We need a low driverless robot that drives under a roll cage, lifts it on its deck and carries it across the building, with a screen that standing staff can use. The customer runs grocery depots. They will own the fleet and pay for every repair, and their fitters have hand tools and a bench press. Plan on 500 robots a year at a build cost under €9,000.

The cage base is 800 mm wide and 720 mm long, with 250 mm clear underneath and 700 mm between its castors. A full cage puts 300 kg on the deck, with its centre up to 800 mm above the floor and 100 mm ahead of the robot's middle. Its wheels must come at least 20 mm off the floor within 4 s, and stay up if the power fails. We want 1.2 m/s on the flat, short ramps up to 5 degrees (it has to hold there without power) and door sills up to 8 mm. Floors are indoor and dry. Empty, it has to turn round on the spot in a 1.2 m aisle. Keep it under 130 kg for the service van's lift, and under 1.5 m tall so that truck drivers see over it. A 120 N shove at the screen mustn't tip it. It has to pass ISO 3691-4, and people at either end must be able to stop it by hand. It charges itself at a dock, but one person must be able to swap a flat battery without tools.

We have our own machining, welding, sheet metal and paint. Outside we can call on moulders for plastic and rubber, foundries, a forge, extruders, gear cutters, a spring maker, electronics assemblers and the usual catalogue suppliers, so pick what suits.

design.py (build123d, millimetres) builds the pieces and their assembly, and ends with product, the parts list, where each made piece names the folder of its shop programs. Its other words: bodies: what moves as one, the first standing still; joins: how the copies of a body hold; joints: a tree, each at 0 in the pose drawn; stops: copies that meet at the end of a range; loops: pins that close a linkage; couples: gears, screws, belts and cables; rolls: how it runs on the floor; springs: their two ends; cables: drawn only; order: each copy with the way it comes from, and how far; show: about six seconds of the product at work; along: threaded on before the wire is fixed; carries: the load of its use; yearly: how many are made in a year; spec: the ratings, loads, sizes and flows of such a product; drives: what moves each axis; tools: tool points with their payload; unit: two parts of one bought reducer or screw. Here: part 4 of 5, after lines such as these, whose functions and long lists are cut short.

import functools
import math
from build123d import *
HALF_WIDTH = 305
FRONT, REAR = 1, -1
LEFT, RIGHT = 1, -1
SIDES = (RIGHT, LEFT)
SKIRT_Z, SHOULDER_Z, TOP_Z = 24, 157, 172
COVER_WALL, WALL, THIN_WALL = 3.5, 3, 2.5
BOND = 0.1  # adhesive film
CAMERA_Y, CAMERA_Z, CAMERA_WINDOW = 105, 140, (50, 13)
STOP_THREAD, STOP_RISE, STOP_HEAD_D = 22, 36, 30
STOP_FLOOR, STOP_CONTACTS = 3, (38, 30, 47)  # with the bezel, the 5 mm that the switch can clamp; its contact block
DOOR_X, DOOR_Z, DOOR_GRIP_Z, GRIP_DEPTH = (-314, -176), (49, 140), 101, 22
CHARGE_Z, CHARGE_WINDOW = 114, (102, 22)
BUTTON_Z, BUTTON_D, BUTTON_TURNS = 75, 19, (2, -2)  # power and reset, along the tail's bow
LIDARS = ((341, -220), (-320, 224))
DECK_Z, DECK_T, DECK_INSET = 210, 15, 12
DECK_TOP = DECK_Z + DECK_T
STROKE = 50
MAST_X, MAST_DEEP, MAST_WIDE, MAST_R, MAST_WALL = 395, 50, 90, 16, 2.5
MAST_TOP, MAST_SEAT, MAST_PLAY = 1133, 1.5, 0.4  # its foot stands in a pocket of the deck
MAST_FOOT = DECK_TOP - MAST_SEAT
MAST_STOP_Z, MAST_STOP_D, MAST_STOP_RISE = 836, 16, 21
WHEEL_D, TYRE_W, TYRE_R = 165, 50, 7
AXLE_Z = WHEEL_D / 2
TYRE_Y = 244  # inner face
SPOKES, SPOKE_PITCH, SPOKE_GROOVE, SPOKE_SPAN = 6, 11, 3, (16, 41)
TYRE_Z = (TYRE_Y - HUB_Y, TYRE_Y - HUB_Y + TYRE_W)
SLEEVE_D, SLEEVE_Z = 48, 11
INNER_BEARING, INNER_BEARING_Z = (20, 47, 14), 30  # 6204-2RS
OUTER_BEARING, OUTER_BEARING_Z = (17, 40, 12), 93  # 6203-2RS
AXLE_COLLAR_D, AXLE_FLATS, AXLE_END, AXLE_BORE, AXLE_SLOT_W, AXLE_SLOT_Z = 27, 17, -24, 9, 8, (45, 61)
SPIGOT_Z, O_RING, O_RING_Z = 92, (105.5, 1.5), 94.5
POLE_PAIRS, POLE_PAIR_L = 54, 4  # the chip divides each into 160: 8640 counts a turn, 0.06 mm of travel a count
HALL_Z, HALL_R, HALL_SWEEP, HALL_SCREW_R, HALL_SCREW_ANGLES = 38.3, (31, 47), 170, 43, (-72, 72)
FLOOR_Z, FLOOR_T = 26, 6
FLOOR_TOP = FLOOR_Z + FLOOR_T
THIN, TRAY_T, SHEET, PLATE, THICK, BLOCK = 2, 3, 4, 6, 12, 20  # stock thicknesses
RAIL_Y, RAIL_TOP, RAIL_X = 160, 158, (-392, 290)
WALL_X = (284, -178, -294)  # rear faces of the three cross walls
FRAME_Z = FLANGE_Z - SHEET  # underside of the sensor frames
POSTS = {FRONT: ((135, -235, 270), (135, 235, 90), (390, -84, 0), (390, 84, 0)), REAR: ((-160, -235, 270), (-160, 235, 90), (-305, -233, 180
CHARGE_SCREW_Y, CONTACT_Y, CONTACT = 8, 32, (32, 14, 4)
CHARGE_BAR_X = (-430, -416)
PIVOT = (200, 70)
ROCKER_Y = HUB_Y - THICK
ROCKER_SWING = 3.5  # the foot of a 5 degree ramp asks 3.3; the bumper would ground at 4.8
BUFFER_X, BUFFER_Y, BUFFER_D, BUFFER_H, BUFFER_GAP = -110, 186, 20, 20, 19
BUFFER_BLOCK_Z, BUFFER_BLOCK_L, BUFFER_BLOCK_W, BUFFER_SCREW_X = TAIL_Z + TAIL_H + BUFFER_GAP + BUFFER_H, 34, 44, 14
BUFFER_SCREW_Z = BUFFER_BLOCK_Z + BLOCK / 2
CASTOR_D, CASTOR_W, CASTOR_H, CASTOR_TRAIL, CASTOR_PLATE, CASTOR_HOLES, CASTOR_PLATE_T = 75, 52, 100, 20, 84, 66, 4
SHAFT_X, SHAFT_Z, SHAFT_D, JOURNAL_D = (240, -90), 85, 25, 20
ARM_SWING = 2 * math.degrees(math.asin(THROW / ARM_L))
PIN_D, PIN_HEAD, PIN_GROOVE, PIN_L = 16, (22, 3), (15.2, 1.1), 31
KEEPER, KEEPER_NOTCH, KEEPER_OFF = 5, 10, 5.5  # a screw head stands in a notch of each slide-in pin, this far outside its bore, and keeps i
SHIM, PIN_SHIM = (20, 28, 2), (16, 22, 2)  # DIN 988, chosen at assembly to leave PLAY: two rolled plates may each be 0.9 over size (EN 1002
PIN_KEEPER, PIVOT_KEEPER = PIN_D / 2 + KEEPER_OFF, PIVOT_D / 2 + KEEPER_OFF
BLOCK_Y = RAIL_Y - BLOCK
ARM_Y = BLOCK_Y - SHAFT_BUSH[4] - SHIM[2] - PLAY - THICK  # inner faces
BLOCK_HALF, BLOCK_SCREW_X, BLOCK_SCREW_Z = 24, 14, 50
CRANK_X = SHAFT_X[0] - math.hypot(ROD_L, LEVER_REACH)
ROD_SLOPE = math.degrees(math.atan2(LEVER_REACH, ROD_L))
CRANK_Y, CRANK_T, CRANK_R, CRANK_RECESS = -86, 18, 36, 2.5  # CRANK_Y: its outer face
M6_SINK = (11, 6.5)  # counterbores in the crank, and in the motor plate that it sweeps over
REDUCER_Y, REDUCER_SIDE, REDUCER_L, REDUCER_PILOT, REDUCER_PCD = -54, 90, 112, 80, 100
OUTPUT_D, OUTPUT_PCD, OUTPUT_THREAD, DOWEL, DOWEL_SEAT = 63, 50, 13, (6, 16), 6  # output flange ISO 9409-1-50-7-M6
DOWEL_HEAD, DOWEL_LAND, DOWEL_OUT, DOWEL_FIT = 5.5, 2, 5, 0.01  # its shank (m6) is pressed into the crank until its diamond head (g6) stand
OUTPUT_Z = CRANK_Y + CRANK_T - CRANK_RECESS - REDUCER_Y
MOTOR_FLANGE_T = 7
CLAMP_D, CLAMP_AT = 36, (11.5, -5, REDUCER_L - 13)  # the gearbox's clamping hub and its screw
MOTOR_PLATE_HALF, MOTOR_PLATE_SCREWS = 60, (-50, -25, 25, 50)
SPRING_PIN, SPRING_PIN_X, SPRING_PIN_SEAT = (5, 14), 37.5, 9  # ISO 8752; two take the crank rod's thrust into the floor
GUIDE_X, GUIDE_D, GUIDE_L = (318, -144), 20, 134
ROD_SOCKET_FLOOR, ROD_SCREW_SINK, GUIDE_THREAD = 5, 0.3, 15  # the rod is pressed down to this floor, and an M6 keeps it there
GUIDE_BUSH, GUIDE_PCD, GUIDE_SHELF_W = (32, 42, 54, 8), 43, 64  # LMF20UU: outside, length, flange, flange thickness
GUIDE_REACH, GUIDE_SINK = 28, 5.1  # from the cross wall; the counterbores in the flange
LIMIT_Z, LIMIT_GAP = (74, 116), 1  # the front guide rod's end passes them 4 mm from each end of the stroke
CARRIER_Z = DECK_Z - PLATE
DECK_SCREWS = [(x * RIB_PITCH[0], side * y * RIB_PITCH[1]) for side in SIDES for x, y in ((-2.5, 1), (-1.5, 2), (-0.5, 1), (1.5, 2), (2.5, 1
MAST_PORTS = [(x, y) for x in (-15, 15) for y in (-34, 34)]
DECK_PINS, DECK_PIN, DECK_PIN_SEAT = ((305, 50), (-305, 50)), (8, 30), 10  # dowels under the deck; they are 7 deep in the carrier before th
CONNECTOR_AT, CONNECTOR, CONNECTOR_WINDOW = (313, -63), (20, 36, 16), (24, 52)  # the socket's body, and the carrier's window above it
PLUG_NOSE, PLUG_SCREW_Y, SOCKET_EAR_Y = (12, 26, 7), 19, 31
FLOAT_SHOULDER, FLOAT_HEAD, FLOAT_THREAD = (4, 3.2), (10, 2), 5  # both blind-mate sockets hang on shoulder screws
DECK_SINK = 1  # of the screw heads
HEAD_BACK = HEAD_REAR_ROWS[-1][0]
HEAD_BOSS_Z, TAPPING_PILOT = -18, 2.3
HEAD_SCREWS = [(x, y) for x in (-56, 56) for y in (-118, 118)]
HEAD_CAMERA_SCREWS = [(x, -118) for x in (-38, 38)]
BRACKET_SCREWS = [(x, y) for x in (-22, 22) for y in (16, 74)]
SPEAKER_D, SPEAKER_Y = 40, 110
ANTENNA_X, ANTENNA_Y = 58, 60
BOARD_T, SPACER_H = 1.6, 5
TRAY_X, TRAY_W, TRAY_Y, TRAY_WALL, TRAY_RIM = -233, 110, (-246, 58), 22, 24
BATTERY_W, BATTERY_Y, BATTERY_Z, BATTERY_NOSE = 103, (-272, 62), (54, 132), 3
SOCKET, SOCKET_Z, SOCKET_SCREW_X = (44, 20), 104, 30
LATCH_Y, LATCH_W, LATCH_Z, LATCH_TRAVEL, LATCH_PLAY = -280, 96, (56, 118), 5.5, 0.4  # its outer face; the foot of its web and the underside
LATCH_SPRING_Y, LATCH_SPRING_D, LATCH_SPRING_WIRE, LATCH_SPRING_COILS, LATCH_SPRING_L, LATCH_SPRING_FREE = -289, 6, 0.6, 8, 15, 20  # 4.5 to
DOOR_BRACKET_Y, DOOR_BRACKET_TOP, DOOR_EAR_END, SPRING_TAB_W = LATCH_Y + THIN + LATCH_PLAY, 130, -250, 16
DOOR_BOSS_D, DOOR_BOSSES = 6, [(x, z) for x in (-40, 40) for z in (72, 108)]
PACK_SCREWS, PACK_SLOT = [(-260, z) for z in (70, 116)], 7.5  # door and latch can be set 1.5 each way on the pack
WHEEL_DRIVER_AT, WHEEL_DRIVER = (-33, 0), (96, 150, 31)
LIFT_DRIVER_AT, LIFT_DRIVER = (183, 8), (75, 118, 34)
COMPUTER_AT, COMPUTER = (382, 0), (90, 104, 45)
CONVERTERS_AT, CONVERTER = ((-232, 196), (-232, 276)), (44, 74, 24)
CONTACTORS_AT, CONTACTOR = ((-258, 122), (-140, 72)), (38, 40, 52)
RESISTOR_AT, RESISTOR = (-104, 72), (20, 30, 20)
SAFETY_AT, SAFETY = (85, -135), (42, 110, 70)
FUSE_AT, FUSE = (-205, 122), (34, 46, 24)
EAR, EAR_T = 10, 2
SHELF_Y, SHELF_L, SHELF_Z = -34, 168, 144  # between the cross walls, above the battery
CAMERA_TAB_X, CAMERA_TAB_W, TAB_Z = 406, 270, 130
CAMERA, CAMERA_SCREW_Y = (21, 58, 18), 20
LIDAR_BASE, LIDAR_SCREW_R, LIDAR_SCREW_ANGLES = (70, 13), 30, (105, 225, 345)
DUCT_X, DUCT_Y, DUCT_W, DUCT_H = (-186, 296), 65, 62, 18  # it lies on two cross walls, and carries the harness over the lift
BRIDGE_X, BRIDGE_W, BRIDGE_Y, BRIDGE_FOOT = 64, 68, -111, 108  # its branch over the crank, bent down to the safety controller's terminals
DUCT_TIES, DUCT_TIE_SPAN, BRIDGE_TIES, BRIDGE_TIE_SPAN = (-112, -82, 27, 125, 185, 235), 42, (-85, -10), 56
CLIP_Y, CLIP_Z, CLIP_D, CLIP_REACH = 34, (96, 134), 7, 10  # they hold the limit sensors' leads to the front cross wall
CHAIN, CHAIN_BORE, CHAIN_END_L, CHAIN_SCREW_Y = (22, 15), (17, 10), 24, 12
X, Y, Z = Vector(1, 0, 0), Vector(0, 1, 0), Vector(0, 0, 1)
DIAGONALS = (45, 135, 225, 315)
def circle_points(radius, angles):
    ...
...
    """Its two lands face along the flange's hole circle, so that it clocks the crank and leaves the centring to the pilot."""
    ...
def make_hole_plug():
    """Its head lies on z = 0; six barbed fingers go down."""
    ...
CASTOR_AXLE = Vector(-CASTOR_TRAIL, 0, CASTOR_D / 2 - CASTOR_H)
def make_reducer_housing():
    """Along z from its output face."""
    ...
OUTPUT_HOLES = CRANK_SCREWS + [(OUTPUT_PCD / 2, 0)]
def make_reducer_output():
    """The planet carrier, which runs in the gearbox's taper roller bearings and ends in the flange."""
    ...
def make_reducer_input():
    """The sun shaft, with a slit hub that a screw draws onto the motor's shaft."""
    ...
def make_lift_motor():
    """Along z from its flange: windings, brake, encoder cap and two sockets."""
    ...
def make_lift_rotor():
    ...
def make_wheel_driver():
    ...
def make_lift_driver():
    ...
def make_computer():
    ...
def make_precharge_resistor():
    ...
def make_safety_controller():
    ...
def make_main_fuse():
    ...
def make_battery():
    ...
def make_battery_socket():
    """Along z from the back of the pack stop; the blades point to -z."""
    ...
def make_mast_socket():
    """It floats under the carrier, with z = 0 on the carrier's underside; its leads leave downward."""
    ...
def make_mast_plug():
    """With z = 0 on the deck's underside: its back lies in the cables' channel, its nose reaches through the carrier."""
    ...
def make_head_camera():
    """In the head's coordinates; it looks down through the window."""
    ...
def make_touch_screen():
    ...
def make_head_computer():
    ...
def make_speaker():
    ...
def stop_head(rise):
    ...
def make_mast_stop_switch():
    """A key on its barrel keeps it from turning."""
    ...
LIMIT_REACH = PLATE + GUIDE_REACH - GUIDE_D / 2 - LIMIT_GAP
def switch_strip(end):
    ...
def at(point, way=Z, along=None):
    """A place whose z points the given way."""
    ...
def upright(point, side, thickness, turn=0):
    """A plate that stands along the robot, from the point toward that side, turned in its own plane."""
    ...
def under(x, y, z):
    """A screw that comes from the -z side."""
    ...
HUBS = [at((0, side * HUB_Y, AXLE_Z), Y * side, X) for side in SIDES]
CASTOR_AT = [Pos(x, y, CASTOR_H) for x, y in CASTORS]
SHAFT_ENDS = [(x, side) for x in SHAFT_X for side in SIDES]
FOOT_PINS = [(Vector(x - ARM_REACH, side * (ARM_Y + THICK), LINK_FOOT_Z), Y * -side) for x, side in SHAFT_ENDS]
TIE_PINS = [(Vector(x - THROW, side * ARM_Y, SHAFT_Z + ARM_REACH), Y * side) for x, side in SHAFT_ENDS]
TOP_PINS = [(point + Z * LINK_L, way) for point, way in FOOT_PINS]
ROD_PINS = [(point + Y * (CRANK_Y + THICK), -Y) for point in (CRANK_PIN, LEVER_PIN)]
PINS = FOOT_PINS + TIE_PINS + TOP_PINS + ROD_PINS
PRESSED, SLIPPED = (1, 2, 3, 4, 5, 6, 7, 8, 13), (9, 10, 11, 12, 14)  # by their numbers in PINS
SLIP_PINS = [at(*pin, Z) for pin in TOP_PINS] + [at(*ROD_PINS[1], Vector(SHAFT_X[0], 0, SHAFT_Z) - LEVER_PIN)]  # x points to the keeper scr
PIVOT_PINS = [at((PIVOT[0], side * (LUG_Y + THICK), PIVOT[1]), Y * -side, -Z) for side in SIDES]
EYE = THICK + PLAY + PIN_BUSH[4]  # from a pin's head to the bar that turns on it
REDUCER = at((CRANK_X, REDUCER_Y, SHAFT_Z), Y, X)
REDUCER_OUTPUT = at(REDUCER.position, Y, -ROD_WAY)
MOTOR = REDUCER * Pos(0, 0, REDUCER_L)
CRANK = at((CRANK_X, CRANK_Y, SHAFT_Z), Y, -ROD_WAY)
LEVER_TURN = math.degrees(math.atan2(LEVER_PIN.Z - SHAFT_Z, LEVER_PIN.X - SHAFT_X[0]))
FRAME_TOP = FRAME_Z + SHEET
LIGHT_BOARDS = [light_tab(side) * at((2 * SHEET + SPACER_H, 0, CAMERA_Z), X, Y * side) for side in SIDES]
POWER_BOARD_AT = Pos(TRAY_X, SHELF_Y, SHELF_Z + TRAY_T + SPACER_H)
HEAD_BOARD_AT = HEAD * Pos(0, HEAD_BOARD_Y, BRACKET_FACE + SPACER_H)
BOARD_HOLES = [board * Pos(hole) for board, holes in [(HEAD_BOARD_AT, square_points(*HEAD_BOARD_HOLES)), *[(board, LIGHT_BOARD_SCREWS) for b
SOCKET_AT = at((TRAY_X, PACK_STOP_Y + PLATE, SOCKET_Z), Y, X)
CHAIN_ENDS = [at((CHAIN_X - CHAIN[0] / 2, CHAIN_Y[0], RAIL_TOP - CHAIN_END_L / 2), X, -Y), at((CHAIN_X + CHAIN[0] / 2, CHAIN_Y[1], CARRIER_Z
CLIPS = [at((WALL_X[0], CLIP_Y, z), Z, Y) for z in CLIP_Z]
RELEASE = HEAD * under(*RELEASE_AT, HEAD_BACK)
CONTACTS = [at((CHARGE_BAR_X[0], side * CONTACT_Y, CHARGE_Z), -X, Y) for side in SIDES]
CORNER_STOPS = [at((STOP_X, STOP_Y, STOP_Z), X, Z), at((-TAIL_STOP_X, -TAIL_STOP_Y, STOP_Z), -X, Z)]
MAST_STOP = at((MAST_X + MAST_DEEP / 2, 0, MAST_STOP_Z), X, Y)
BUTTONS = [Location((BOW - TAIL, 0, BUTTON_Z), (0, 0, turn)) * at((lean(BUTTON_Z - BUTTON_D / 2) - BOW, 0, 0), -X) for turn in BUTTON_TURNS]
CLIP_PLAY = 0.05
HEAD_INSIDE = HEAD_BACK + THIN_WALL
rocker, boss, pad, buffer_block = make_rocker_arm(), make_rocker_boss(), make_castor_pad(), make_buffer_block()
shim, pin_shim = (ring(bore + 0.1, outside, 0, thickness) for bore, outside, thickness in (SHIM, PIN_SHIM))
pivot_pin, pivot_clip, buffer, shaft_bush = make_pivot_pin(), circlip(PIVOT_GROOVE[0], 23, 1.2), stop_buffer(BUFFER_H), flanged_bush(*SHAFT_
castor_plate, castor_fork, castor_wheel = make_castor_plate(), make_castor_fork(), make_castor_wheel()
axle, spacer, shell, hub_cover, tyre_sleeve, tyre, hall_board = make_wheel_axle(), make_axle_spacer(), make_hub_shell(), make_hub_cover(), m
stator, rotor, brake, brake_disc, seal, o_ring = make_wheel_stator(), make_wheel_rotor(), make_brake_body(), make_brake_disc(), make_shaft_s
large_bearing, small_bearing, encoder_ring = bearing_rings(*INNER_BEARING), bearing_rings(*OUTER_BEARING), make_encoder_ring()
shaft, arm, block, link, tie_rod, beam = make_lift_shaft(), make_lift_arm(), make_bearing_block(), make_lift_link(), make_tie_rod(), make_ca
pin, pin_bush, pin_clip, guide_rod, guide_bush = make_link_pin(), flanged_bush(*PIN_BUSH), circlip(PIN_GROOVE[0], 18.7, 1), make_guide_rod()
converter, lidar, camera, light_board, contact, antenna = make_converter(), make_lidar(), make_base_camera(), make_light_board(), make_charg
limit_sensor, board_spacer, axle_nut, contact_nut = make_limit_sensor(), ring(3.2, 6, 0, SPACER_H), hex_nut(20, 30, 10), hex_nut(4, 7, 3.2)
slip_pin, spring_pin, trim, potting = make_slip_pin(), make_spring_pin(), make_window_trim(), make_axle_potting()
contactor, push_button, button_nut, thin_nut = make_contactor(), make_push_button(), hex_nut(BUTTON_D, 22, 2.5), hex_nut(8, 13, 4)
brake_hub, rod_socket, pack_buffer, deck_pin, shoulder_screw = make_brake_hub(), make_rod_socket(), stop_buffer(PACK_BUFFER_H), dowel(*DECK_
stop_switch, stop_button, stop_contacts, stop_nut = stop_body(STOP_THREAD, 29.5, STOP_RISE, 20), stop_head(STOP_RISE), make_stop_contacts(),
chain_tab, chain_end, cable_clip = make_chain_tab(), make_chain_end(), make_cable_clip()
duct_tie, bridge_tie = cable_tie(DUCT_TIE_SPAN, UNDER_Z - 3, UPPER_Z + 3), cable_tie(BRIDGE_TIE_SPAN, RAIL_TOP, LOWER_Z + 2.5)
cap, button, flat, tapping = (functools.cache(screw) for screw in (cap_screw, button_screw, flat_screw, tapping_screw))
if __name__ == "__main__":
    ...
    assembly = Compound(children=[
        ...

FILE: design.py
        *[at((BUFFER_X, side * (RAIL_Y + PLATE), BUFFER_BLOCK_Z), Z, X * side) * buffer_block for side in SIDES],  # Buffer block
        *[at((BUFFER_X + x * BUFFER_SCREW_X, side * (RAIL_Y + PLATE + BUFFER_BLOCK_L), BUFFER_SCREW_Z), Y * side) * cap(6, 40) for side in SIDES for x in (-1, 1)],  # Buffer block screw
        *[at((BUFFER_X, side * BUFFER_Y, z), way) * buffer for z, way in ((FLOOR_TOP, Z), (BUFFER_BLOCK_Z, -Z)) for side in SIDES],  # Buffer
        *[place * castor_plate for place in CASTOR_AT],  # Castor plate
        *[place * castor_fork for place in CASTOR_AT],  # Castor fork
        *[place * at(CASTOR_AXLE, Y * side) * castor_wheel for place in CASTOR_AT for side in SIDES],  # Castor wheel
        *[place * under(x, y, -CASTOR_PLATE_T) * button(8, 12) for place in CASTOR_AT for x, y in square_points(CASTOR_HOLES, CASTOR_HOLES)],  # Castor screw
        *[hub * axle for hub in HUBS],  # Wheel axle
        *[hub * Pos(0, 0, AXLE_END) * potting for hub in HUBS],  # Axle potting
        *[hub * spacer for hub in HUBS],  # Axle spacer
        *[hub * under(0, 0, -THICK) * axle_nut for hub in HUBS],  # Axle nut
        *[hub * stator for hub in HUBS],  # Wheel stator
        *[hub * rotor for hub in HUBS],  # Wheel rotor
        *[hub * under(0, 0, HALL_Z) * hall_board for hub in HUBS],  # Hall board
        *[hub * under(x, y, HALL_Z - BOARD_T) * button(3, 6) for hub in HUBS for x, y in HALL_SCREWS],  # Hall screw
        *[hub * encoder_ring for hub in HUBS],  # Encoder ring
        *[hub * Pos(0, 0, INNER_BEARING_Z) * large_bearing[0] for hub in HUBS],  # Large bearing inner ring
        *[hub * Pos(0, 0, INNER_BEARING_Z) * large_bearing[1] for hub in HUBS],  # Large bearing outer ring
        *[hub * Pos(0, 0, OUTER_BEARING_Z) * small_bearing[0] for hub in HUBS],  # Small bearing inner ring
        *[hub * Pos(0, 0, OUTER_BEARING_Z) * small_bearing[1] for hub in HUBS],  # Small bearing outer ring
        *[hub * Pos(0, 0, SLEEVE_Z) * seal for hub in HUBS],  # Shaft seal
        *[hub * Pos(0, 0, O_RING_Z) * o_ring for hub in HUBS],  # Hub O-ring
        *[hub * shell for hub in HUBS],  # Hub shell
        *[hub * brake_hub for hub in HUBS],  # Brake hub
        *[hub * Pos(x, y, SPLINE_SCREW_Z) * flat(4, 16) for hub in HUBS for x, y in SPLINE_SCREWS],  # Brake hub screw
        *[hub * hub_cover for hub in HUBS],  # Hub cover
        *[hub * Pos(x, y, TYRE_Z[1]) * flat(4, 12) for hub in HUBS for x, y in HUB_SCREWS],  # Hub screw
        *[hub * tyre_sleeve for hub in HUBS],  # Tyre sleeve
        *[hub * tyre for hub in HUBS],  # Tyre
        *[hub * brake for hub in HUBS],  # Brake body
        *[hub * brake_disc for hub in HUBS],  # Brake disc
        *[at((x, side * ROCKER_Y, AXLE_Z + z), Y * -side) * cap(5, 20) for side in SIDES for x, z in BRAKE_SCREWS],  # Brake screw
        *[at((x, 0, SHAFT_Z), Y) * shaft for x in SHAFT_X],  # Lift shaft
        *[upright((x, side * ARM_Y, SHAFT_Z), side, THICK, ARM_SWING / 2) * arm for x, side in SHAFT_ENDS],  # Lift arm
        upright((SHAFT_X[0], CRANK_Y, SHAFT_Z), LEFT, THICK, LEVER_TURN) * make_drive_lever(),  # Drive lever-1
        *[upright((x, side * BLOCK_Y, SHAFT_Z), side, BLOCK) * block for x, side in SHAFT_ENDS],  # Bearing block
        *[at((x, side * BLOCK_Y, SHAFT_Z), Y * -side) * shaft_bush for x, side in SHAFT_ENDS],  # Shaft bush
        *[at((x, side * (ARM_Y + THICK), SHAFT_Z), Y * side) * shim for x, side in SHAFT_ENDS],  # Shaft shim
        *[at((x + k * BLOCK_SCREW_X, side * (RAIL_Y + PLATE), BLOCK_SCREW_Z), Y * side) * cap(8, 20) for x, side in SHAFT_ENDS for k in (-1, 1)],  # Block screw
        *[upright(point + way * EYE, way.Y, THICK, 90) * link for point, way in FOOT_PINS],  # Lift link
        *[upright(point + way * EYE, way.Y, THICK) * tie_rod for point, way in TIE_PINS[2:]],  # Tie rod
        upright(ROD_PINS[0][0] - Y * EYE, RIGHT, THICK, ROD_SLOPE) * make_crank_rod(),  # Crank rod-1
        *[at(*PINS[k - 1]) * pin for k in PRESSED],  # Link pin
        *[place * slip_pin for place in SLIP_PINS],  # Slip pin
        *[place * under(off, 0, 0) * cap(KEEPER, 8) for places, off in ((SLIP_PINS, PIN_KEEPER), (PIVOT_PINS, PIVOT_KEEPER)) for place in places],  # Keeper screw
        *[at(point + way * EYE, -way) * pin_bush for point, way in PINS],  # Pin bush
        *[at(point + way * (PIN_GRIP - PIN_SHIM[2]), way) * pin_shim for point, way in PINS],  # Pin shim
        *[at(point + way * (PIN_GRIP + CLIP_PLAY), way) * pin_clip for point, way in PINS],  # Pin circlip
        CRANK * make_crank(),  # Crank-1
        REDUCER_OUTPUT * Pos(*DOWEL_AT, OUTPUT_Z + DOWEL_OUT - DOWEL[1]) * make_diamond_pin(),  # Crank dowel-1
        *[CRANK * under(x, y, M6_SINK[1]) * cap(6, 20) for x, y in CRANK_SCREWS],  # Crank screw
        upright(REDUCER.position, RIGHT, THICK) * make_motor_plate(),  # Motor plate-1
        *[under(CRANK_X + x, REDUCER_Y - THICK / 2, FLOOR_Z) * button(6, 16) for x in MOTOR_PLATE_SCREWS],  # Motor plate screw
        *[Pos(CRANK_X + side * SPRING_PIN_X, REDUCER_Y - THICK / 2, FLOOR_Z) * spring_pin for side in SIDES],  # Spring pin
        REDUCER * make_reducer_housing(),  # Reducer housing-1
        REDUCER_OUTPUT * make_reducer_output(),  # Reducer output-1
        REDUCER * make_reducer_input(),  # Reducer input-1
        REDUCER * at(CLAMP_AT, -Y) * cap(4, 12),  # Clamp screw-1
        *[REDUCER * under(x, y, M6_SINK[1] - THICK) * cap(6, 16) for x, y in REDUCER_SCREWS],  # Reducer screw
        MOTOR * make_lift_motor(),  # Lift motor-1
        MOTOR * make_lift_rotor(),  # Lift rotor-1
        *[MOTOR * Pos(x, y, MOTOR_FLANGE_T) * cap(5, 16) for x, y in MOTOR_SCREWS],  # Motor screw
        *[Pos(x, 0, RAIL_TOP) * guide_bush for x in GUIDE_X],  # Guide bush
        *[Pos(x + a, b, RAIL_TOP + GUIDE_BUSH[3] - GUIDE_SINK) * cap(5, 12) for x in GUIDE_X for a, b in circle_points(GUIDE_PCD / 2, DIAGONALS)],  # Guide bush screw
        *[at((WALL_X[0], 0, z), X) * limit_sensor for z in LIMIT_Z],  # Limit sensor
        *[at((WALL_X[0], 0, z), -X) * thin_nut for z in LIMIT_Z],  # Sensor nut
        Pos(0, 0, CARRIER_Z) * make_carrier_plate(),  # Carrier plate-1
        *[Pos(x, y, DECK_Z + DECK_PIN_SEAT - DECK_PIN[1]) * deck_pin for x, y in DECK_PINS],  # Deck pin
        Pos(*CONNECTOR_AT, CARRIER_Z) * make_mast_socket(),  # Mast socket-1
        Pos(*CONNECTOR_AT, DECK_Z) * make_mast_plug(),  # Mast plug-1
        *[under(CONNECTOR_AT[0], CONNECTOR_AT[1] + side * SOCKET_EAR_Y, CARRIER_Z) * shoulder_screw for side in SIDES],  # Connector screw
        *[under(CONNECTOR_AT[0], CONNECTOR_AT[1] + side * PLUG_SCREW_Y, DECK_Z - EAR_T) * button(3, 8) for side in SIDES],  # Plug screw
        Pos(MAST_X + 2, 0, MAST_TOP + SHEET) * make_grommet(),  # Grommet-1
        *[upright((0, side * ARM_Y, 0), side, THICK) * beam for side in SIDES],  # Carrier beam
        *[Pos(x, 0, CARRIER_Z) * guide_rod for x in GUIDE_X],  # Guide rod
        *[Pos(x, 0, CARRIER_Z) * rod_socket for x in GUIDE_X],  # Rod socket
        *[Pos(x, 0, CARRIER_Z - ROD_SCREW_SINK) * flat(6, 16) for x in GUIDE_X],  # Guide rod screw
        *[Pos(x, y, DECK_Z) * button(5, 12) for x, y in ROD_SOCKET_SCREWS],  # Rod socket screw
        Pos(0, 0, RAIL_TOP) * make_cable_duct(),  # Cable duct-1
        *[Pos(x, y, RAIL_TOP + THIN) * button(3, 10) for x, y in DUCT_SCREWS],  # Duct screw
        *[Pos(x, DUCT_Y) * duct_tie for x in DUCT_TIES],  # Duct tie
        *[Location((BRIDGE_X, y), 90) * bridge_tie for y in BRIDGE_TIES],  # Bridge tie
        *[place * cable_clip for place in CLIPS],  # Cable clip
        *[place * at((-CLIP_REACH, EAR_T, 0), Y) * button(4, 8) for place in CLIPS],  # Clip screw
        *[place * Pos(0, 0, -PLATE) * chain_tab for place in CHAIN_ENDS],  # Chain tab
        *[place * chain_end for place in CHAIN_ENDS],  # Chain end
        *[place * Pos(side * CHAIN_SCREW_Y, 0, EAR_T) * button(4, 8) for place in CHAIN_ENDS for side in SIDES],  # Chain screw
        Pos(0, 0, DECK_Z) * make_deck(),  # Deck-1
        *[Pos(x, y, DECK_TOP - DECK_SINK) * flat(6, 20) for x, y in DECK_SCREWS],  # Deck screw
        Pos(MAST_X, 0, MAST_FOOT) * make_mast(),  # Mast-1
        Pos(0, 0, CARRIER_Z) * make_mast_plate(),  # Mast plate-1
        *[under(MAST_X + x, y, CARRIER_Z) * button(6, 35) for x, y in MAST_PORTS],  # Mast screw
        MAST_STOP * make_mast_stop_switch(),  # Mast stop switch-1
        MAST_STOP * under(0, 0, -MAST_WALL) * hex_nut(MAST_STOP_D, 19, 3),  # Mast stop nut-1
        at((MAST_X - MAST_DEEP / 2, 0, MAST_STOP_Z), -X) * make_hole_plug(),  # Hole plug-1
        MAST_STOP * stop_head(MAST_STOP_RISE),  # Mast stop button-1
        make_head_bracket(),  # Head bracket-1
        *[Pos(MAST_X + x, y, MAST_TOP + SHEET) * button(6, 16) for x, y in MAST_PORTS],  # Bracket screw
        HEAD * make_head_rear(),  # Head rear-1
        *[HEAD * under(x, y, HEAD_BACK) * button(4, 8) for x, y in BRACKET_SCREWS],  # Head rear screw
        HEAD * make_head_front(),  # Head front-1
        *[HEAD * under(x, y, HEAD_BOSS_Z - THIN_WALL) * tapping(13) for x, y in HEAD_SCREWS],  # Head screw
        HEAD * make_touch_screen(),  # Touch screen-1
        HEAD * make_head_camera(),  # Head camera-1
        *[HEAD * under(x, y, HEAD_BOSS_Z - EAR_T) * tapping(9.5) for x, y in HEAD_CAMERA_SCREWS],  # Head camera screw
        HEAD_BOARD_AT * make_head_computer(),  # Head computer-1
        HEAD * Pos(0, SPEAKER_Y, HEAD_INSIDE + BOND) * make_speaker(),  # Speaker-1
        *[HEAD * Pos(side * ANTENNA_X, ANTENNA_Y, HEAD_INSIDE + BOND) * antenna for side in SIDES],  # Antenna
        Pos(*WHEEL_DRIVER_AT, FLOOR_TOP) * make_wheel_driver(),  # Wheel driver-1
        Pos(*LIFT_DRIVER_AT, FLOOR_TOP) * make_lift_driver(),  # Lift driver-1
        Pos(*COMPUTER_AT, FLOOR_TOP) * make_computer(),  # Computer-1
        Location((*CONVERTERS_AT[0], FLOOR_TOP), (0, 0, 90)) * converter,  # Converter 24 V-1
        Location((*CONVERTERS_AT[1], FLOOR_TOP), (0, 0, 90)) * converter,  # Converter 12 V-1
        *[Pos(x, y, FLOOR_TOP) * contactor for x, y in CONTACTORS_AT],  # Contactor
        Pos(*RESISTOR_AT, FLOOR_TOP) * make_precharge_resistor(),  # Precharge resistor-1
        Location((*SAFETY_AT, FLOOR_TOP), (0, 0, 90)) * make_safety_controller(),  # Safety controller-1
        Pos(*FUSE_AT, FLOOR_TOP) * make_main_fuse(),  # Main fuse-1
        *[Pos(point + Z * (FLOOR_TOP + EAR_T)) * button(4, 8) for point in UNIT_SCREWS],  # Unit screw
        Pos(TRAY_X, SHELF_Y, SHELF_Z) * make_board_shelf(),  # Board shelf-1
        POWER_BOARD_AT * make_power_board(),  # Power board-1
        *[place * light_board for place in LIGHT_BOARDS],  # Light board
        *[hole * Pos(0, 0, -SPACER_H) * board_spacer for hole in BOARD_HOLES],  # Board spacer
        *[hole * Pos(0, 0, BOARD_T) * button(3, 10) for hole in BOARD_HOLES],  # Board screw
        Pos(TRAY_X, 0, 0) * make_battery(),  # Battery-1
        make_battery_door(),  # Battery door-1
        Pos(TRAY_X, 0, 0) * make_door_bracket(),  # Door bracket-1

        *[at((TRAY_X + x, DOOR_BRACKET_Y + THIN, z), Y) * tapping(13) for x, z in DOOR_BOSSES],  # Door screw
        *[at((TRAY_X + side * (BATTERY_W / 2 + THIN), y, z), X * side) * button(4, 8) for side in SIDES for y, z in PACK_SCREWS],  # Pack screw
        Pos(TRAY_X, 0, 0) * make_battery_latch(),  # Battery latch-1
        Pos(TRAY_X, LATCH_SPRING_Y, LATCH_Z[1] + THIN) * make_latch_spring(),  # Latch spring-1
        *[at((TRAY_X, LATCH_SPRING_Y, z), way) * button(3, 6) for z, way in ((LATCH_Z[1], -Z), (SPRING_TAB_Z + THIN, Z))],  # Spring peg
        SOCKET_AT * make_battery_socket(),  # Battery socket-1
        *[SOCKET_AT * Pos(side * SOCKET_SCREW_X, 0) * shoulder_screw for side in SIDES],  # Socket screw
        Pos(0, 0, CHARGE_Z - BLOCK / 2) * make_charge_block(),  # Charge block-1
        *[at((CHARGE_BAR_X[0], side * CHARGE_SCREW_Y, CHARGE_Z), -X) * flat(4, 40) for side in SIDES],  # Charge block screw
        *[place * contact for place in CONTACTS],  # Charge contact
        *[place * Pos(0, 0, CONTACT[2]) * flat(4, 25) for place in CONTACTS],  # Contact screw
        *[place * under(0, 0, CHARGE_BAR_X[0] - CHARGE_BAR_X[1]) * contact_nut for place in CONTACTS],  # Contact nut
        Pos(0, 0, FRAME_Z) * make_front_frame(),  # Front frame-1
        Pos(0, 0, FRAME_Z) * make_rear_frame(),  # Rear frame-1
        *[Pos(x, y, FRAME_TOP) * button(4, 8) for x, y, _ in POSTS[FRONT] + POSTS[REAR]],  # Frame screw
        *[Location((*place, FRAME_Z), (0, 0, turn)) * lidar for place, turn in zip(LIDARS, (0, 180))],  # Lidar
        *[Pos(x, y, FRAME_TOP) * flat(3, 8) for end in (FRONT, REAR) for x, y in lidar_screws(end)],  # Lidar screw
        *[at((CAMERA_TAB_X + 2 * SHEET, side * CAMERA_Y, CAMERA_Z), X, Y) * camera for side in SIDES],  # Base camera
        *[at((CAMERA_TAB_X + SHEET, side * CAMERA_Y + k * CAMERA_SCREW_Y, CAMERA_Z), -X) * button(3, 8) for side in SIDES for k in (-1, 1)],  # Base camera screw
        make_front_cover(),  # Front cover-1
        make_rear_cover(),  # Rear cover-1
        make_front_panel(),  # Front panel-1
        make_right_light(),  # Right light-1
        Pos() * make_left_light(),  # Left light-1
        make_stop_bezel(),  # Stop bezel-1
        *[place * stop_switch for place in CORNER_STOPS],  # Corner stop switch
        *[place * stop_button for place in CORNER_STOPS],  # Corner stop button
        *[place * stop_contacts for place in CORNER_STOPS],  # Corner stop contacts
        *[place * under(0, 0, -panel) * stop_nut for place, panel in zip(CORNER_STOPS, (2 + STOP_FLOOR, STOP_FLOOR))],  # Stop nut
        BUTTONS[0] * push_button,  # Power button-1
        BUTTONS[1] * push_button,  # Reset button-1
        RELEASE * push_button,  # Brake release button-1
        *[place * under(0, 0, -panel) * button_nut for places, panel in ((BUTTONS, COVER_WALL + 0.4), ([RELEASE], THIN_WALL)) for place in places],  # Button nut
        switch_strip(FRONT),  # Front switch strip-1
        switch_strip(REAR),  # Rear switch strip-1
        make_front_bumper(),  # Front bumper-1
        make_rear_bumper(),  # Rear bumper-1
        make_front_top_cover(),  # Front top cover-1
        make_rear_top_cover(),  # Rear top cover-1
        *[Pos(x, y, TOP_Z) * button(4, 10) for end in (FRONT, REAR) for x, y in cover_screws(end)],  # Cover screw
    ])


# ---------------------------------------------------------------- the product
def made(material, finish, *names):
    return {name: {"folder": name.lower().replace(" ", "_"), "material": material, "finish": finish} for name in names}


def unit(bought, material, finish, grams, **more):
    return {"bought": bought, "material": material, "finish": finish, "grams": grams, **more}


def tapped(d, points, start, end, pitch=None, male=False):
    """Threads along z of a bought piece."""
    return [{"male": male, "d": d, "pitch": pitch or {3: 0.5, 4: 0.7, 5: 0.8, 6: 1, 8: 1.25}[d], "from": [x, y, start], "to": [x, y, end]} for x, y in points]


def copies(name, *numbers):
    return [f"{name}-{k}" for k in numbers]


def batch(name, count, k=1):
    """The k-th set of count copies."""
    return copies(name, *range(count * (k - 1) + 1, count * k + 1))


def each(k, *names):
    return [f"{name}-{k}" for name in names]


def put(what, way=Z, travel=60):
    return {"put": [what] if isinstance(what, str) else what, "from": list(way), "travel": travel}


def laid(what, how):
    return {"put": what, "in_place": how}


def first(*what):
    return {"put": list(what)}


def group(name, steps, way=Z, travel=200):
    """Built aside, then put in."""
    return [{"group": name, "steps": steps}, put("@" + name, way, travel)]


def hinge(name, on, point, axis=Y, **more):
    return {"name": name, "type": "hinge", "on": on, "moves": name, "at": list(point), "axis": list(axis), **more}


def eye(k):
    """The middle of the bar's eye on the k-th link pin."""
    point, way = PINS[k - 1]
    return point + way * (EYE + THICK / 2)


HAND = {1: "right", 2: "left"}
LINK_NAMES = ("front right link", "front left link", "rear right link", "rear left link")
SHAFT_NAMES = ("front shaft", "rear shaft")
CENTRE = [(0, 0)]
CASTOR = "twin-wheel swivel castor 75 mm, 150 kg, polyurethane, plate 84 x 84"
HUB_MOTOR = "frameless outer-rotor motor 108 x 42 with three Hall latches in the stator, 48 V 600 W, 12 N m rated, 30 N m peak"
BRAKE = "spring-applied brake 24 V 24 W with varistor, 25 N m, slim type 138 x 25, splined disc"  # the two hold the laden robot on 5 degrees 1.7 times over, and stop it from 1.2 m/s in 0.44 m
GEARBOX = "planetary gearbox 90 mm, 3 stages, 1:320, 160 N m, output flange ISO 9409-1-50-7-M6 in taper roller bearings, tilting moment 235 N m"  # the crank rod's 2.2 kN, 74 from the middle of those bearings, tilts it with 162
SERVO = "brushless servo motor 60 mm, 48 V 200 W, 0.64 N m, 3000 rpm, with brake and encoder"
STOP_16, STOP_22 = (f"emergency stop button {d} mm, twist release, 2 NC contacts 24 V 3 A" for d in (MAST_STOP_D, STOP_THREAD))
MAST_CONNECTOR = "blind-mate connector 30 V 3 A, 12 contacts with a shielded Ethernet insert"
PUSH_BUTTON = f"panel push button {BUTTON_D} mm, flush"
BUSH = ("mild steel strip with sintered bronze and PTFE lining", "tin-plated steel")

# Screws are class 8.8, the block screws 12.9; every thread in metal gets medium thread locker
PIECES = {
    **made("structural steel S355", "black paint", "Floor plate", "Side rail", "Cross wall", "Castor shelf", "Guide shelf", "Pivot lug", "Rocker arm", "Rocker boss", "Castor pad", "Buffer block", "Latch catch", "Mast plate",
           "Pack stop", "Chain tab", "Lift shaft", "Lift arm", "Drive lever", "Bearing block", "Lift link", "Tie rod", "Crank rod", "Crank", "Motor plate", "Carrier plate", "Carrier beam"),
    **made("mild steel S235", "black paint", "Frame post", "Battery tray", "Front frame", "Rear frame", "Board shelf", "Head bracket"),
    **made("aluminium 5052-H32", "black paint", "Cable duct"),
    **made("mild steel S235", "zinc steel", "Door bracket", "Battery latch"),
    **made("steel C45", "blackened steel", "Pivot pin", "Link pin", "Slip pin", "Axle spacer", "Brake hub", "Rod socket"),
    **made("alloy steel 42CrMo4", "blackened steel", "Wheel axle"),
    **made("structural steel S355", "blackened steel", "Tyre sleeve"),
    **made("hardened shaft steel", "ground steel", "Guide rod"),
    **made("stainless steel 304", "stainless steel", "Latch spring"),
    **made("aluminium 6061-T6", "black paint", "Hub shell", "Hub cover"),
    **made("aluminium 6061-T6", "#e2e2e4 paint", "Deck"),
    **made("aluminium 6063-T6", "dark grey paint", "Mast"),
    **made("copper", "nickel", "Charge contact"),
    **made("acetal (POM)", "black plastic", "Charge block"),
    **made("ABS", "white plastic", "Front cover", "Rear cover", "Battery door", "Head front", "Head rear"),
    **made("ABS", "black plastic", "Front top cover", "Rear top cover"),
    **made("ABS", "yellow plastic", "Stop bezel"),
    **made("PC", "#24262a plastic", "Front panel"),
    **made("PC", "#30c8c8 plastic", "Right light", "Left light"),
    **made("rubber EPDM", "black rubber", "Front bumper", "Rear bumper"),
    **made("rubber NR", "black rubber", "Tyre"),
    **made("FR4", "green", "Hall board", "Power board", "Light board"),
    **{name: {"bought": size} for name, size in {
        "Buffer block screw": "ISO4762 M6x40", "Castor screw": "ISO7380 M8x12", "Axle nut": "ISO4035 M20x1.5", "Hall screw": "ISO7380 M3x6", "Hub screw": "ISO10642 M4x12", "Brake screw": "ISO4762 M5x20",
        "Block screw": "ISO4762 M8x20", "Crank screw": "ISO4762 M6x20", "Motor plate screw": "ISO7380 M6x16", "Reducer screw": "ISO4762 M6x16", "Motor screw": "ISO4762 M5x16",
        "Guide bush screw": "ISO4762 M5x12", "Guide rod screw": "ISO10642 M6x16", "Rod socket screw": "ISO7380 M5x12", "Deck screw": "ISO10642 M6x20", "Mast screw": "ISO7380 M6x35", "Bracket screw": "ISO7380 M6x16",
        "Head rear screw": "ISO7380 M4x8", "Head screw": "TAPPING 2.9x13", "Head camera screw": "TAPPING 2.9x9.5", "Unit screw": "ISO7380 M4x8", "Board screw": "ISO7380 M3x10",
        "Deck pin": "ISO2338 8x30", "Charge block screw": "ISO10642 M4x40", "Contact screw": "ISO10642 M4x25", "Contact nut": "ISO4032 M4", "Frame screw": "ISO7380 M4x8",
        "Lidar screw": "ISO10642 M3x8", "Sensor nut": "ISO4035 M8x1", "Clamp screw": "ISO4762 M4x12", "Keeper screw": "ISO4762 M5x8", "Base camera screw": "ISO7380 M3x8", "Cover screw": "ISO7380 M4x10", "Hub O-ring": "ORING 105.5x1.5",
        "Brake hub screw": "ISO10642 M4x16", "Duct screw": "ISO7380 M3x10", "Clip screw": "ISO7380 M4x8", "Chain screw": "ISO7380 M4x8",
        "Plug screw": "ISO7380 M3x8", "Door screw": "TAPPING 2.9x13", "Pack screw": "ISO7380 M4x8", "Spring peg": "ISO7380 M3x6",
        "Large bearing inner ring": "BEARING 6204", "Large bearing outer ring": "BEARING 6204", "Small bearing inner ring": "BEARING 6203", "Small bearing outer ring": "BEARING 6203"}.items()},
    "Crank dowel": unit("straight diamond locating pin 6 x 16, shank m6, head g6, hardened", "hardened steel", "ground steel", 3.3),
    "Spring pin": unit("slotted spring pin ISO 8752 5 x 14, heavy duty, 17.54 kN", "spring steel", "oiled spring steel", 1.3),
    **{name: unit("shoulder screw M3, shoulder 4 x 3.2, low head 10", "steel", "zinc steel", 1.8, threads=tapped(3, CENTRE, 0, -FLOAT_THREAD, male=True)) for name in ("Connector screw", "Socket screw")},
    **{name: unit("cable tie 4.8 x 200, nylon", "PA6", "black plastic", 1, flexible=True) for name in ("Duct tie", "Bridge tie")},
    "Cable clip": unit("screw-on cable clip 7 mm, nylon", "PA6", "black plastic", 0.7),
    "Chain end": unit("energy chain 22 x 15, bend radius 48, 250 long: its end link with strain relief, and half of the chain", "PA6", "black plastic", 22),
    "Pack buffer": unit("rubber stop buffer 20 x 10 with M6 stud, cut to 6 long", "rubber", "black rubber", 10, threads=tapped(6, CENTRE, 0, -FLOOR_T, male=True)),
    **{name: unit("shim ring 20 x 28 x 2, steel, DIN 988", "steel", "bright steel", 4.7) for name in ("Pivot shim", "Shaft shim")},
    "Pin shim": unit("shim ring 16 x 22 x 2, steel, DIN 988", "steel", "bright steel", 2.8),
    "Window trim": unit("edge trim strip for 6 mm plate, EPDM, 215 long", "rubber", "black rubber", 4.5),
    "Grommet": unit("rubber sleeve grommet with one flange for a 26 mm hole", "rubber", "black rubber", 1),
    "Hole plug": unit("snap-in hole plug 30 mm, flat head 35, for walls of 0.8 to 3.2, nylon", "PA6", "dark grey plastic", 2.6, flexible=True),
    "Axle potting": unit("silicone potting compound", "silicone", "black rubber", 0.5),
    "Pivot bush": unit("flanged composite bush 20 x 23 x 21.5, flange 30", *BUSH, 19.6),
    "Shaft bush": unit("flanged composite bush 20 x 23 x 21.5, flange 30", *BUSH, 19.6),
    "Pin bush": unit("flanged composite bush 16 x 18 x 12, flange 24", *BUSH, 6.3),
    "Pivot circlip": unit("shaft circlip DIN 471 20 x 1.2, groove 19 x 1.3", "spring steel", "blackened spring steel", 1.3, flexible=True),
    "Pin circlip": unit("shaft circlip DIN 471 16 x 1, groove 15.2 x 1.1", "spring steel", "blackened spring steel", 0.8, flexible=True),
    "Guide bush": unit("LMF20UU ball bush with round flange, for a 20 mm shaft", "bearing steel", "ground steel", 180),
    "Shaft seal": unit("rotary shaft seal 28 x 40 x 7, type A, nbr", "rubber", "black rubber", 10),
    "Buffer": unit("rubber stop buffer 20 x 20 with M6 stud, cut to 6 long", "rubber", "black rubber", 14, threads=tapped(6, CENTRE, 0, -FLOOR_T, male=True)),
    "Board spacer": unit("round spacer M3 x 5, bore 3.2, outside 6, nylon", "PA6", "natural white nylon", 0.12),
    "Stop nut": unit("thin panel nut M22x1.5, hexagon 27, 3 thick, brass", "brass", "nickel", 7, threads=tapped(STOP_THREAD, CENTRE, 0, 3, 1.5)),
    "Mast stop nut": unit("thin panel nut M16x1, hexagon 19, 3 thick, brass", "brass", "nickel", 2.8, threads=tapped(MAST_STOP_D, CENTRE, 0, 3, 1)),
    "Button nut": unit("thin panel nut M19x1, hexagon 22, 2.5 thick, brass", "brass", "nickel", 2.9, threads=tapped(BUTTON_D, CENTRE, 0, 2.5, 1)),
    "Castor plate": unit(CASTOR, "steel", "zinc steel", 340),
    "Castor fork": unit(CASTOR, "steel", "black paint", 480),
    "Castor wheel": unit(CASTOR, "PA6", "black plastic", 100),
    "Wheel stator": unit(HUB_MOTOR, "electrical steel and copper", "copper", 1600, threads=tapped(3, HALL_SCREWS, HALL_Z, HALL_Z + 7)),
    "Wheel rotor": unit(HUB_MOTOR, "steel and magnets", "steel", 570),
    "Encoder ring": unit(f"magnetic encoder ring 58 x 78 x 3 on a steel back, one axial track of {POLE_PAIRS} pole pairs", "ferrite", "black", 35),
    "Brake body": unit(BRAKE, "steel", "zinc steel", 1550, threads=tapped(5, [(x, side * y) for x, y in BRAKE_SCREWS for side in SIDES], 0, 11)),
    "Brake disc": unit(BRAKE, "friction lining on steel", "dark grey", 130),
    "Reducer housing": unit(GEARBOX, "steel", "black paint", 3000, threads=tapped(6, REDUCER_SCREWS, 0, 15) + tapped(5, MOTOR_SCREWS, REDUCER_L, REDUCER_L - 12)),
    "Reducer output": unit(GEARBOX, "steel", "steel", 1100, threads=tapped(6, OUTPUT_HOLES, OUTPUT_Z, OUTPUT_Z + OUTPUT_THREAD)),
    "Reducer input": unit(GEARBOX, "steel", "steel", 200, threads=[{"male": False, "d": 4, "pitch": 0.7, "from": [CLAMP_AT[0], 0.5, CLAMP_AT[2]], "to": [CLAMP_AT[0], 12, CLAMP_AT[2]]}]),
    "Lift motor": unit(SERVO, "aluminium, steel and copper", "black paint", 1150),
    "Lift rotor": unit(SERVO, "steel", "steel", 280),
    "Limit sensor": unit("inductive proximity sensor M8 x 1, 24 V, range 2 mm", "brass", "nickel", 12, threads=tapped(8, CENTRE, -10, LIMIT_REACH - 1, 1, True)),
    "Wheel driver": unit("dual servo driver 48 V, 2 x 15 A rated, 30 A peak, CAN, with 24 V logic supply and two-channel safe torque off", "aluminium", "black paint", 520),
    "Lift driver": unit("servo driver 48 V, 10 A rated, 20 A peak, CAN, with 24 V logic supply, brake output and two-channel safe torque off", "aluminium", "black paint", 340),
    "Computer": unit("fanless navigation computer 12 V 25 W with inertial unit, CAN and Ethernet", "aluminium", "dark grey paint", 480),
    "Converter 24 V": unit("DC-DC converter 48 V to 24 V, 4 A", "aluminium", "aluminium", 130),
    "Converter 12 V": unit("DC-DC converter 48 V to 12 V, 8 A", "aluminium", "aluminium", 130),
    "Contactor": unit("DC contactor 60 V 50 A with mirror contact, coil 24 V 4 W with suppressor", "PA6", "black plastic", 140),
    "Precharge resistor": unit("wire-wound resistor 22 ohm 25 W in an aluminium case", "aluminium", "aluminium", 25),
    "Safety controller": unit("programmable safety controller 24 V, PL e, with two-channel, 8k2 edge and reset inputs, two two-pole and six single-pole safe outputs of 2 A with test pulses, and CAN", "PA6", "yellow plastic", 300),
    "Main fuse": unit("bolt-down fuses 58 V, 40 A and 10 A, in a covered two-way holder", "PA6", "black plastic", 70),
    "Battery": unit("lithium battery pack 48 V 15 Ah with protection board, thermistor and CAN", "aluminium", "black paint", 5200,
                    threads=[{"male": False, "d": 4, "pitch": 0.7, "from": [side * BATTERY_W / 2, y, z], "to": [side * (BATTERY_W / 2 - 8), y, z]} for side in SIDES for y, z in PACK_SCREWS]),
    "Battery socket": unit("blind-mate battery connector 60 V 50 A, 2 power and 4 signal contacts, floating", "PA6", "black plastic", 40),
    "Mast socket": unit(MAST_CONNECTOR + ", floating socket", "PA6", "black plastic", 18),
    "Mast plug": unit(MAST_CONNECTOR + ", plug", "PA6", "black plastic", 12),
    "Lidar": unit("2D lidar 12 V 3 W, 25 m, Ethernet, with two outputs for protective fields", "PC", "black plastic", 180, threads=tapped(3, circle_points(LIDAR_SCREW_R, [-a for a in LIDAR_SCREW_ANGLES]), 0, -8)),
    "Base camera": unit("stereo depth camera, USB 5 V 2 W", "aluminium", "black paint", 45, threads=tapped(3, [(side * CAMERA_SCREW_Y, 0) for side in SIDES], 0, 8)),
    "Head camera": unit("stereo depth camera module with ears, USB 5 V 2 W", "aluminium", "black paint", 35),
    "Touch screen": unit("10.1 inch touch display 1280 x 800 with cover glass, 12 V 5 W", "glass", "black", 380),
    "Head computer": unit("interface computer module 12 V 8 W with wireless LAN", "FR4", "green", 60),
    "Speaker": unit("voice loudspeaker 40 mm, 8 ohm, 2 W", "zinc steel", "zinc steel", 11),
    "Antenna": unit("self-adhesive wireless LAN antenna 45 x 12", "FR4", "black", 2),
    "Mast stop switch": unit(STOP_16, "PA6", "dark grey plastic", 14, threads=tapped(MAST_STOP_D, CENTRE, 0, -14, 1, True)),
    "Mast stop button": unit(STOP_16, "PA6", "red plastic", 6),
    "Corner stop switch": unit(STOP_22, "PA6", "dark grey plastic", 14, threads=tapped(STOP_THREAD, CENTRE, 0, -14, 1.5, True)),
    "Corner stop contacts": unit(STOP_22, "PA6", "grey plastic", 28),
    "Corner stop button": unit(STOP_22, "PA6", "red plastic", 6),
    **{name: unit(f"{PUSH_BUTTON}, {kind}", "stainless steel", "stainless steel", 18, threads=tapped(BUTTON_D, CENTRE, 0, -12, 1, True))
       for name, kind in (("Power button", "latching, 60 V 5 A"), ("Reset button", "momentary, 24 V 1 A"), ("Brake release button", "momentary, 2 NO contacts, 24 V 1 A"))},
    "Front switch strip": unit("ribbon switch 10 x 1.5, 24 V, normally open, with 8k2 end resistor, 1.2 m", "PVC", "black plastic", 22, flexible=True),
    "Rear switch strip": unit("ribbon switch 10 x 1.5, 24 V, normally open, with 8k2 end resistor, 1.15 m", "PVC", "black plastic", 21, flexible=True),
}

BODIES = {"frame": ["Floor plate-1"]}
JOINS = [[name, "Floor plate-1", "weld"] for name in batch("Side rail", 2) + batch("Cross wall", 3) + batch("Pivot lug", 2) + batch("Frame post", 9) + each(1, "Latch catch", "Pack stop")]
JOINS += [[name, rail, "weld"] for name in batch("Cross wall", 3) + ["Castor shelf-1"] for rail in batch("Side rail", 2)]
JOINS += [["Castor shelf-1", "Cross wall-3", "weld"], ["Battery tray-1", "Side rail-1", "weld"], *[[name, wall, "weld"] for name in each(1, "Battery tray", "Board shelf", "Pack stop") for wall in copies("Cross wall", 2, 3)]]
JOINS += [[*each(k, "Window trim", "Cross wall"), "snap"] for k in (1, 2, 3)]
TIES = batch("Duct tie", len(DUCT_TIES)) + batch("Bridge tie", len(BRIDGE_TIES))
JOINS += [["Chain tab-1", "Guide shelf-1", "weld"], ["Chain tab-2", "Carrier plate-1", "weld"], *[[name, "Cable duct-1", "tie"] for name in TIES]]
JOINTS, LOOPS, STOPS, DRIVES = [], [], [], []

for k, side in enumerate(SIDES, 1):
    rocker_name, wheel_name = f"{HAND[k]} rocker", f"{HAND[k]} wheel"
    BODIES[rocker_name] = (each(k, "Rocker arm", "Rocker boss", "Castor pad", "Castor plate", "Wheel axle", "Axle potting", "Axle spacer", "Axle nut", "Wheel stator", "Hall board", "Brake body", "Large bearing inner ring", "Small bearing inner ring")
                           + batch("Pivot bush", 2, k) + batch("Castor screw", 4, k) + batch("Hall screw", 2, k) + batch("Brake screw", 3, k))
    BODIES[wheel_name] = each(k, "Hub shell", "Hub cover", "Tyre sleeve", "Tyre", "Wheel rotor", "Encoder ring", "Shaft seal", "Hub O-ring", "Brake disc", "Large bearing outer ring", "Small bearing outer ring", "Brake hub")
    BODIES[wheel_name] += batch("Hub screw", SPOKES, k) + batch("Brake hub screw", SPOKES, k)
    JOINS += [[*each(k, a, b), how] for a, b, how in (
        ("Guide shelf", "Cross wall", "weld"), ("Rocker boss", "Rocker arm", "weld"), ("Castor pad", "Rocker arm", "weld"), ("Wheel stator", "Wheel axle", "press"),
        ("Large bearing inner ring", "Wheel axle", "press"), ("Axle potting", "Wheel axle", "glue"), ("Large bearing outer ring", "Hub shell", "press"), ("Small bearing outer ring", "Hub cover", "press"),
        ("Pivot circlip", "Pivot pin", "snap"), ("Shaft seal", "Hub shell", "press"), ("Wheel rotor", "Hub shell", "glue"), ("Encoder ring", "Hub shell", "glue"), ("Tyre sleeve", "Hub shell", "press"), ("Tyre", "Tyre sleeve", "glue"))]
    JOINS += [[bush, f"Rocker boss-{k}", "press"] for bush in batch("Pivot bush", 2, k)]
    JOINS += [[f"Carrier beam-{k}", "Carrier plate-1", "weld"], [f"Antenna-{k}", "Head rear-1", "glue"], [f"Deck pin-{k}", "Deck-1", "press"], [*each(k, "Guide rod", "Rod socket"), "press"],
              *[[f"Spring pin-{k}", plate, "press"] for plate in each(1, "Motor plate", "Floor plate")]]
    JOINTS += [hinge(rocker_name, "frame", (PIVOT[0], side * BUFFER_Y, PIVOT[1]), range=[-ROCKER_SWING, ROCKER_SWING]), hinge(wheel_name, rocker_name, (0, side * (TYRE_Y + TYRE_W / 2), AXLE_Z))]
    STOPS += [{"joint": rocker_name, "at": way * ROCKER_SWING, "between": [f"Rocker arm-{k}", f"Buffer-{n}"]} for way, n in ((-1, k), (1, k + 2))]
    DRIVES += [{"joint": wheel_name, "by": each(k, "Wheel stator", "Wheel rotor"), "rated": 12, "peak": 30, "speed": 833, "brake": True}]

for k, place in enumerate(CASTOR_AT, 1):
    BODIES[f"castor {k}"] = [f"Castor fork-{k}"]
    JOINTS += [hinge(f"castor {k}", f"{HAND[k]} rocker" if k in HAND else "frame", place.position, Z)]
    for n, side in zip((2 * k - 1, 2 * k), SIDES):
        BODIES[f"castor wheel {n}"] = [f"Castor wheel-{n}"]
        JOINTS += [hinge(f"castor wheel {n}", f"castor {k}", place.position + CASTOR_AXLE + Y * (side * CASTOR_W / 4))]

PIN_NAMES = dict(zip(PRESSED + SLIPPED, batch("Link pin", len(PRESSED)) + batch("Slip pin", len(SLIPPED))))
pinned = lambda *numbers: [PIN_NAMES[k] for k in numbers] + copies("Pin shim", *numbers) + copies("Pin circlip", *numbers)
BODIES |= {
    "crank": each(1, "Crank", "Crank dowel", "Reducer output") + batch("Crank screw", len(CRANK_SCREWS)) + pinned(13),
    "lift rotor": each(1, "Lift rotor", "Reducer input", "Clamp screw"),
    "crank rod": ["Crank rod-1"] + copies("Pin bush", 13, 14),
    "front shaft": each(1, "Lift shaft", "Drive lever") + ["Keeper screw-5"] + batch("Lift arm", 2, 1) + batch("Shaft shim", 2, 1) + pinned(1, 2, 5, 6, 14),
    "rear shaft": ["Lift shaft-2"] + batch("Lift arm", 2, 2) + batch("Shaft shim", 2, 2) + pinned(3, 4, 7, 8),
    **{f"{HAND[k]} tie rod": [f"Tie rod-{k}"] + copies("Pin bush", 4 + k, 6 + k) for k in HAND},
    **{name: [f"Lift link-{k}"] + copies("Pin bush", k, 8 + k) for k, name in enumerate(LINK_NAMES, 1)},
    "deck": (each(1, "Deck", "Carrier plate", "Mast", "Mast stop switch", "Mast stop button", "Head bracket", "Head rear", "Head front", "Touch screen", "Head camera", "Head computer", "Speaker")
             + each(1, "Mast plate", "Mast socket", "Mast plug", "Mast stop nut", "Hole plug", "Grommet", "Brake release button") + pinned(9, 10, 11, 12)
             + each(2, "Chain tab", "Chain end") + batch("Chain screw", 2, 2) + ["Button nut-3"] + batch("Rod socket screw", len(ROD_SOCKET_SCREWS))
             + [copy for name, count in (("Carrier beam", 2), ("Guide rod", 2), ("Guide rod screw", 2), ("Rod socket", 2), ("Deck screw", len(DECK_SCREWS)), ("Mast screw", 4), ("Bracket screw", 4), ("Head rear screw", 4), ("Head screw", 4), ("Head camera screw", 2), ("Antenna", 2), ("Deck pin", 2)) for copy in batch(name, count)]
             + batch("Board spacer", 4) + batch("Board screw", 4) + batch("Keeper screw", 4) + batch("Connector screw", 2) + batch("Plug screw", 2)),
    "battery": each(1, "Battery", "Battery door", "Door bracket") + batch("Door screw", 4) + batch("Pack screw", 4) + ["Spring peg-2"],
    "latch": each(1, "Battery latch", "Spring peg"),
}
PIN_HOLDERS = batch("Lift arm", 4) * 2 + batch("Carrier beam", 2) * 2 + ["Crank-1", "Drive lever-1"]
PIN_BARS = batch("Lift link", 4) + batch("Tie rod", 2) * 2 + batch("Lift link", 4) + ["Crank rod-1"] * 2
for k, (holder, bar) in enumerate(zip(PIN_HOLDERS, PIN_BARS), 1):
    JOINS += [[PIN_NAMES[k], holder, "press"]] * (k in PRESSED) + [[f"Pin bush-{k}", bar, "press"], [f"Pin circlip-{k}", PIN_NAMES[k], "snap"]]
for k in range(1, 5):
    JOINS += [[f"Lift arm-{k}", f"Lift shaft-{(k + 1) // 2}", "weld"], [*each(k, "Shaft bush", "Bearing block"), "press"]]
JOINS += [[*each(1, a, b), how] for a, b, how in (
    ("Drive lever", "Lift shaft", "weld"), ("Lift rotor", "Reducer input", "clamp"), ("Crank dowel", "Crank", "press"), ("Grommet", "Head bracket", "press"), ("Hole plug", "Mast", "snap"),
    ("Front panel", "Front cover", "glue"), ("Right light", "Front cover", "glue"), ("Left light", "Front cover", "glue"), ("Front switch strip", "Front cover", "glue"), ("Rear switch strip", "Rear cover", "glue"),
    ("Front bumper", "Front cover", "glue"), ("Rear bumper", "Rear cover", "glue"), ("Touch screen", "Head front", "glue"), ("Speaker", "Head rear", "glue"))]
JOINTS += [hinge("crank", "frame", CRANK.position, range=[0, 180]), hinge("lift rotor", "frame", MOTOR.position), hinge("crank rod", "crank", eye(13)),
           *[hinge(name, "frame", (x, 0, SHAFT_Z)) for name, x in zip(SHAFT_NAMES, SHAFT_X)], *[hinge(f"{HAND[k]} tie rod", "front shaft", eye(4 + k)) for k in HAND],
           *[hinge(name, SHAFT_NAMES[k > 2], eye(k)) for k, name in enumerate(LINK_NAMES, 1)],
           {"name": "lift", "type": "slide", "on": "frame", "moves": "deck", "at": [GUIDE_X[0], 0, RAIL_TOP], "axis": list(Z), "range": [0, STROKE]}]  # its ends are the crank's dead centres
LOOPS += [{"between": pair, "at": list(eye(k)), "axis": list(Y)} for pair, k in [(["crank rod", "front shaft"], 14), *[([f"{HAND[k]} tie rod", "rear shaft"], 6 + k) for k in HAND], *[([name, "deck"], 8 + k) for k, name in enumerate(LINK_NAMES, 1)]]]
DRIVES += [{"joint": "crank", "by": each(1, "Lift motor", "Lift rotor"), "rated": 150, "peak": 160, "speed": 56, "brake": True}]  # the full load asks 82 N m; the driver limits the peak to the gearbox's rating
LATCH_SEAT = Vector(TRAY_X, LATCH_SPRING_Y, LATCH_Z[1] + THIN)
JOINTS += [{"name": "battery", "type": "slide", "on": "frame", "moves": "battery", "at": [TRAY_X, 0, BATTERY_Z[0]], "axis": list(-Y), "range": [0, BATTERY_Y[1] + HALF_WIDTH + 30],
            "comes_out": True, "after": {"latch": LATCH_TRAVEL}, "holds_by": each(1, "Battery latch", "Latch catch")},
           {"name": "latch", "type": "slide", "on": "battery", "moves": "latch", "at": [TRAY_X, LATCH_Y + THIN / 2, DOOR_GRIP_Z], "axis": list(Z), "range": [0, LATCH_TRAVEL]}]
STOPS += [{"joint": "latch", "at": end, "between": each(1, "Battery latch", "Battery door")} for end in (0, LATCH_TRAVEL)] + [{"joint": "battery", "at": 0, "between": each(1, "Battery", "Pack buffer")}]
SPRINGS = [{"copy": "Latch spring-1", "from": ["latch", list(LATCH_SEAT)], "to": ["battery", list(LATCH_SEAT + Z * LATCH_SPRING_L)]}]


def rocker_steps(k):
    """A hub motor, built up from its hub shell, on its rocker with the front castor."""
    out, name = Y * SIDES[k - 1], HAND[k]
    one = lambda *names: each(k, *names)
    stator = [first(*one("Wheel axle")), put(one("Wheel stator"), out), put(one("Hall board"), -out, 80), put(batch("Hall screw", 2, k), -out, 80), laid(one("Axle potting"), "poured")]
    cover = [first(*one("Hub cover")), put(one("Small bearing outer ring", "Small bearing inner ring"), -out), put(one("Hub O-ring"), -out)]
    motor = [first(*one("Hub shell")), put(one("Brake hub"), -out, 30), put(batch("Brake hub screw", SPOKES, k), out, 90),
             put(one("Large bearing outer ring", "Large bearing inner ring"), out, 80), put(one("Encoder ring"), out, 80), put(one("Wheel rotor"), out), *group(f"{name} tyre", [first(*one("Tyre sleeve")), put(one("Tyre"), out)], out, 60), put(one("Shaft seal"), -out),
             *group(f"{name} stator", stator, out, 140), *group(f"{name} hub cover", cover, out, 40), put(batch("Hub screw", SPOKES, k), out, 30), put(one("Axle spacer"), -out, 70), put(one("Brake body", "Brake disc"), -out, 70)]
    return [first(*one("Rocker arm")), put(one("Rocker boss"), out), put(one("Castor pad"), -Z), put(f"Pivot bush-{2 * k - 1}", -out, 30), put(f"Pivot bush-{2 * k}", out, 30),
            *group(f"{name} hub motor", motor, out, 40), put(batch("Brake screw", 3, k), -out, 30), put(one("Axle nut"), -out, 30), *castor_steps(k)]


def castor_steps(k):
    return [put(each(k, "Castor plate", "Castor fork") + batch("Castor wheel", 2, k), -Z, 120), put(batch("Castor screw", 4, k), -Z, 120)]


def pin_steps(*numbers):
    return [put(PIN_NAMES[k], -PINS[k - 1][1], 70 if PINS[k - 1] in TOP_PINS else PIN_L + 2) for k in numbers]


def clip_steps(*numbers):
    return [put(name, PINS[k - 1][1], 7) for k in numbers for name in each(k, "Pin shim", "Pin circlip")]


def bar_steps(bar, *numbers):
    """A bar gets its bushes and goes onto its pins."""
    way = PINS[numbers[0] - 1][1]
    return group(bar.lower(), [first(bar), put(copies("Pin bush", *numbers), -way, 15)], way, PIN_L - THICK + 3)


def shaft_steps(n):
    """A cross shaft is welded up and coated; then come its pins, links and bearing blocks."""
    ends = list(zip((2 * n - 1, 2 * n), SIDES))
    steps = [first(f"Lift shaft-{n}")] + [put("Drive lever-1", -Y, 90)] * (n == 1) + [put(f"Lift arm-{k}", Y * side, 40) for k, side in ends] + [put("Keeper screw-5", Y, 15)] * (n == 1)
    for k, side in ends:
        steps += [*pin_steps(k, 4 + k), *bar_steps(f"Lift link-{k}", k, 8 + k), *clip_steps(k), put(f"Shaft shim-{k}", Y * side, 30),
                  *group(f"block {k}", [first(f"Bearing block-{k}"), put(f"Shaft bush-{k}", Y * -side, 30)], Y * side, 30)]
    return steps


def board_steps(board, numbers, way):
    return [put(copies("Board spacer", *numbers), way, 20), put(board, way, 20), put(copies("Board screw", *numbers), way, 20)]


def suspension_steps(k):
    out = Y * SIDES[k - 1]
    return [put(f"Buffer-{k}"), *group(f"{HAND[k]} rocker", rocker_steps(k)), put(f"Pivot shim-{k}"), put(f"Keeper screw-{5 + k}", out, 15), put(f"Pivot pin-{k}", out, 100),
            *[{"put": [name], "path": [list(move) for move in (-out * off, -X * 40, Z * 140)]} for name, off in ((f"Pivot shim-{k + 2}", 7), (f"Pivot circlip-{k}", 5))],
            *group(f"buffer block {k}", [first(f"Buffer block-{k}"), put(f"Buffer-{k + 2}", -Z, 10)], Z, 90), put(batch("Buffer block screw", 2, k), out, 42)]


FACE = in_head(0, 0, 1) - in_head(0, 0, 0)
ORDER = [
    # chassis
    first("Floor plate-1"), put(batch("Side rail", 2)), put(batch("Cross wall", 3), Z, 170), put("Castor shelf-1", -X, 120), put(batch("Guide shelf", 2), X),
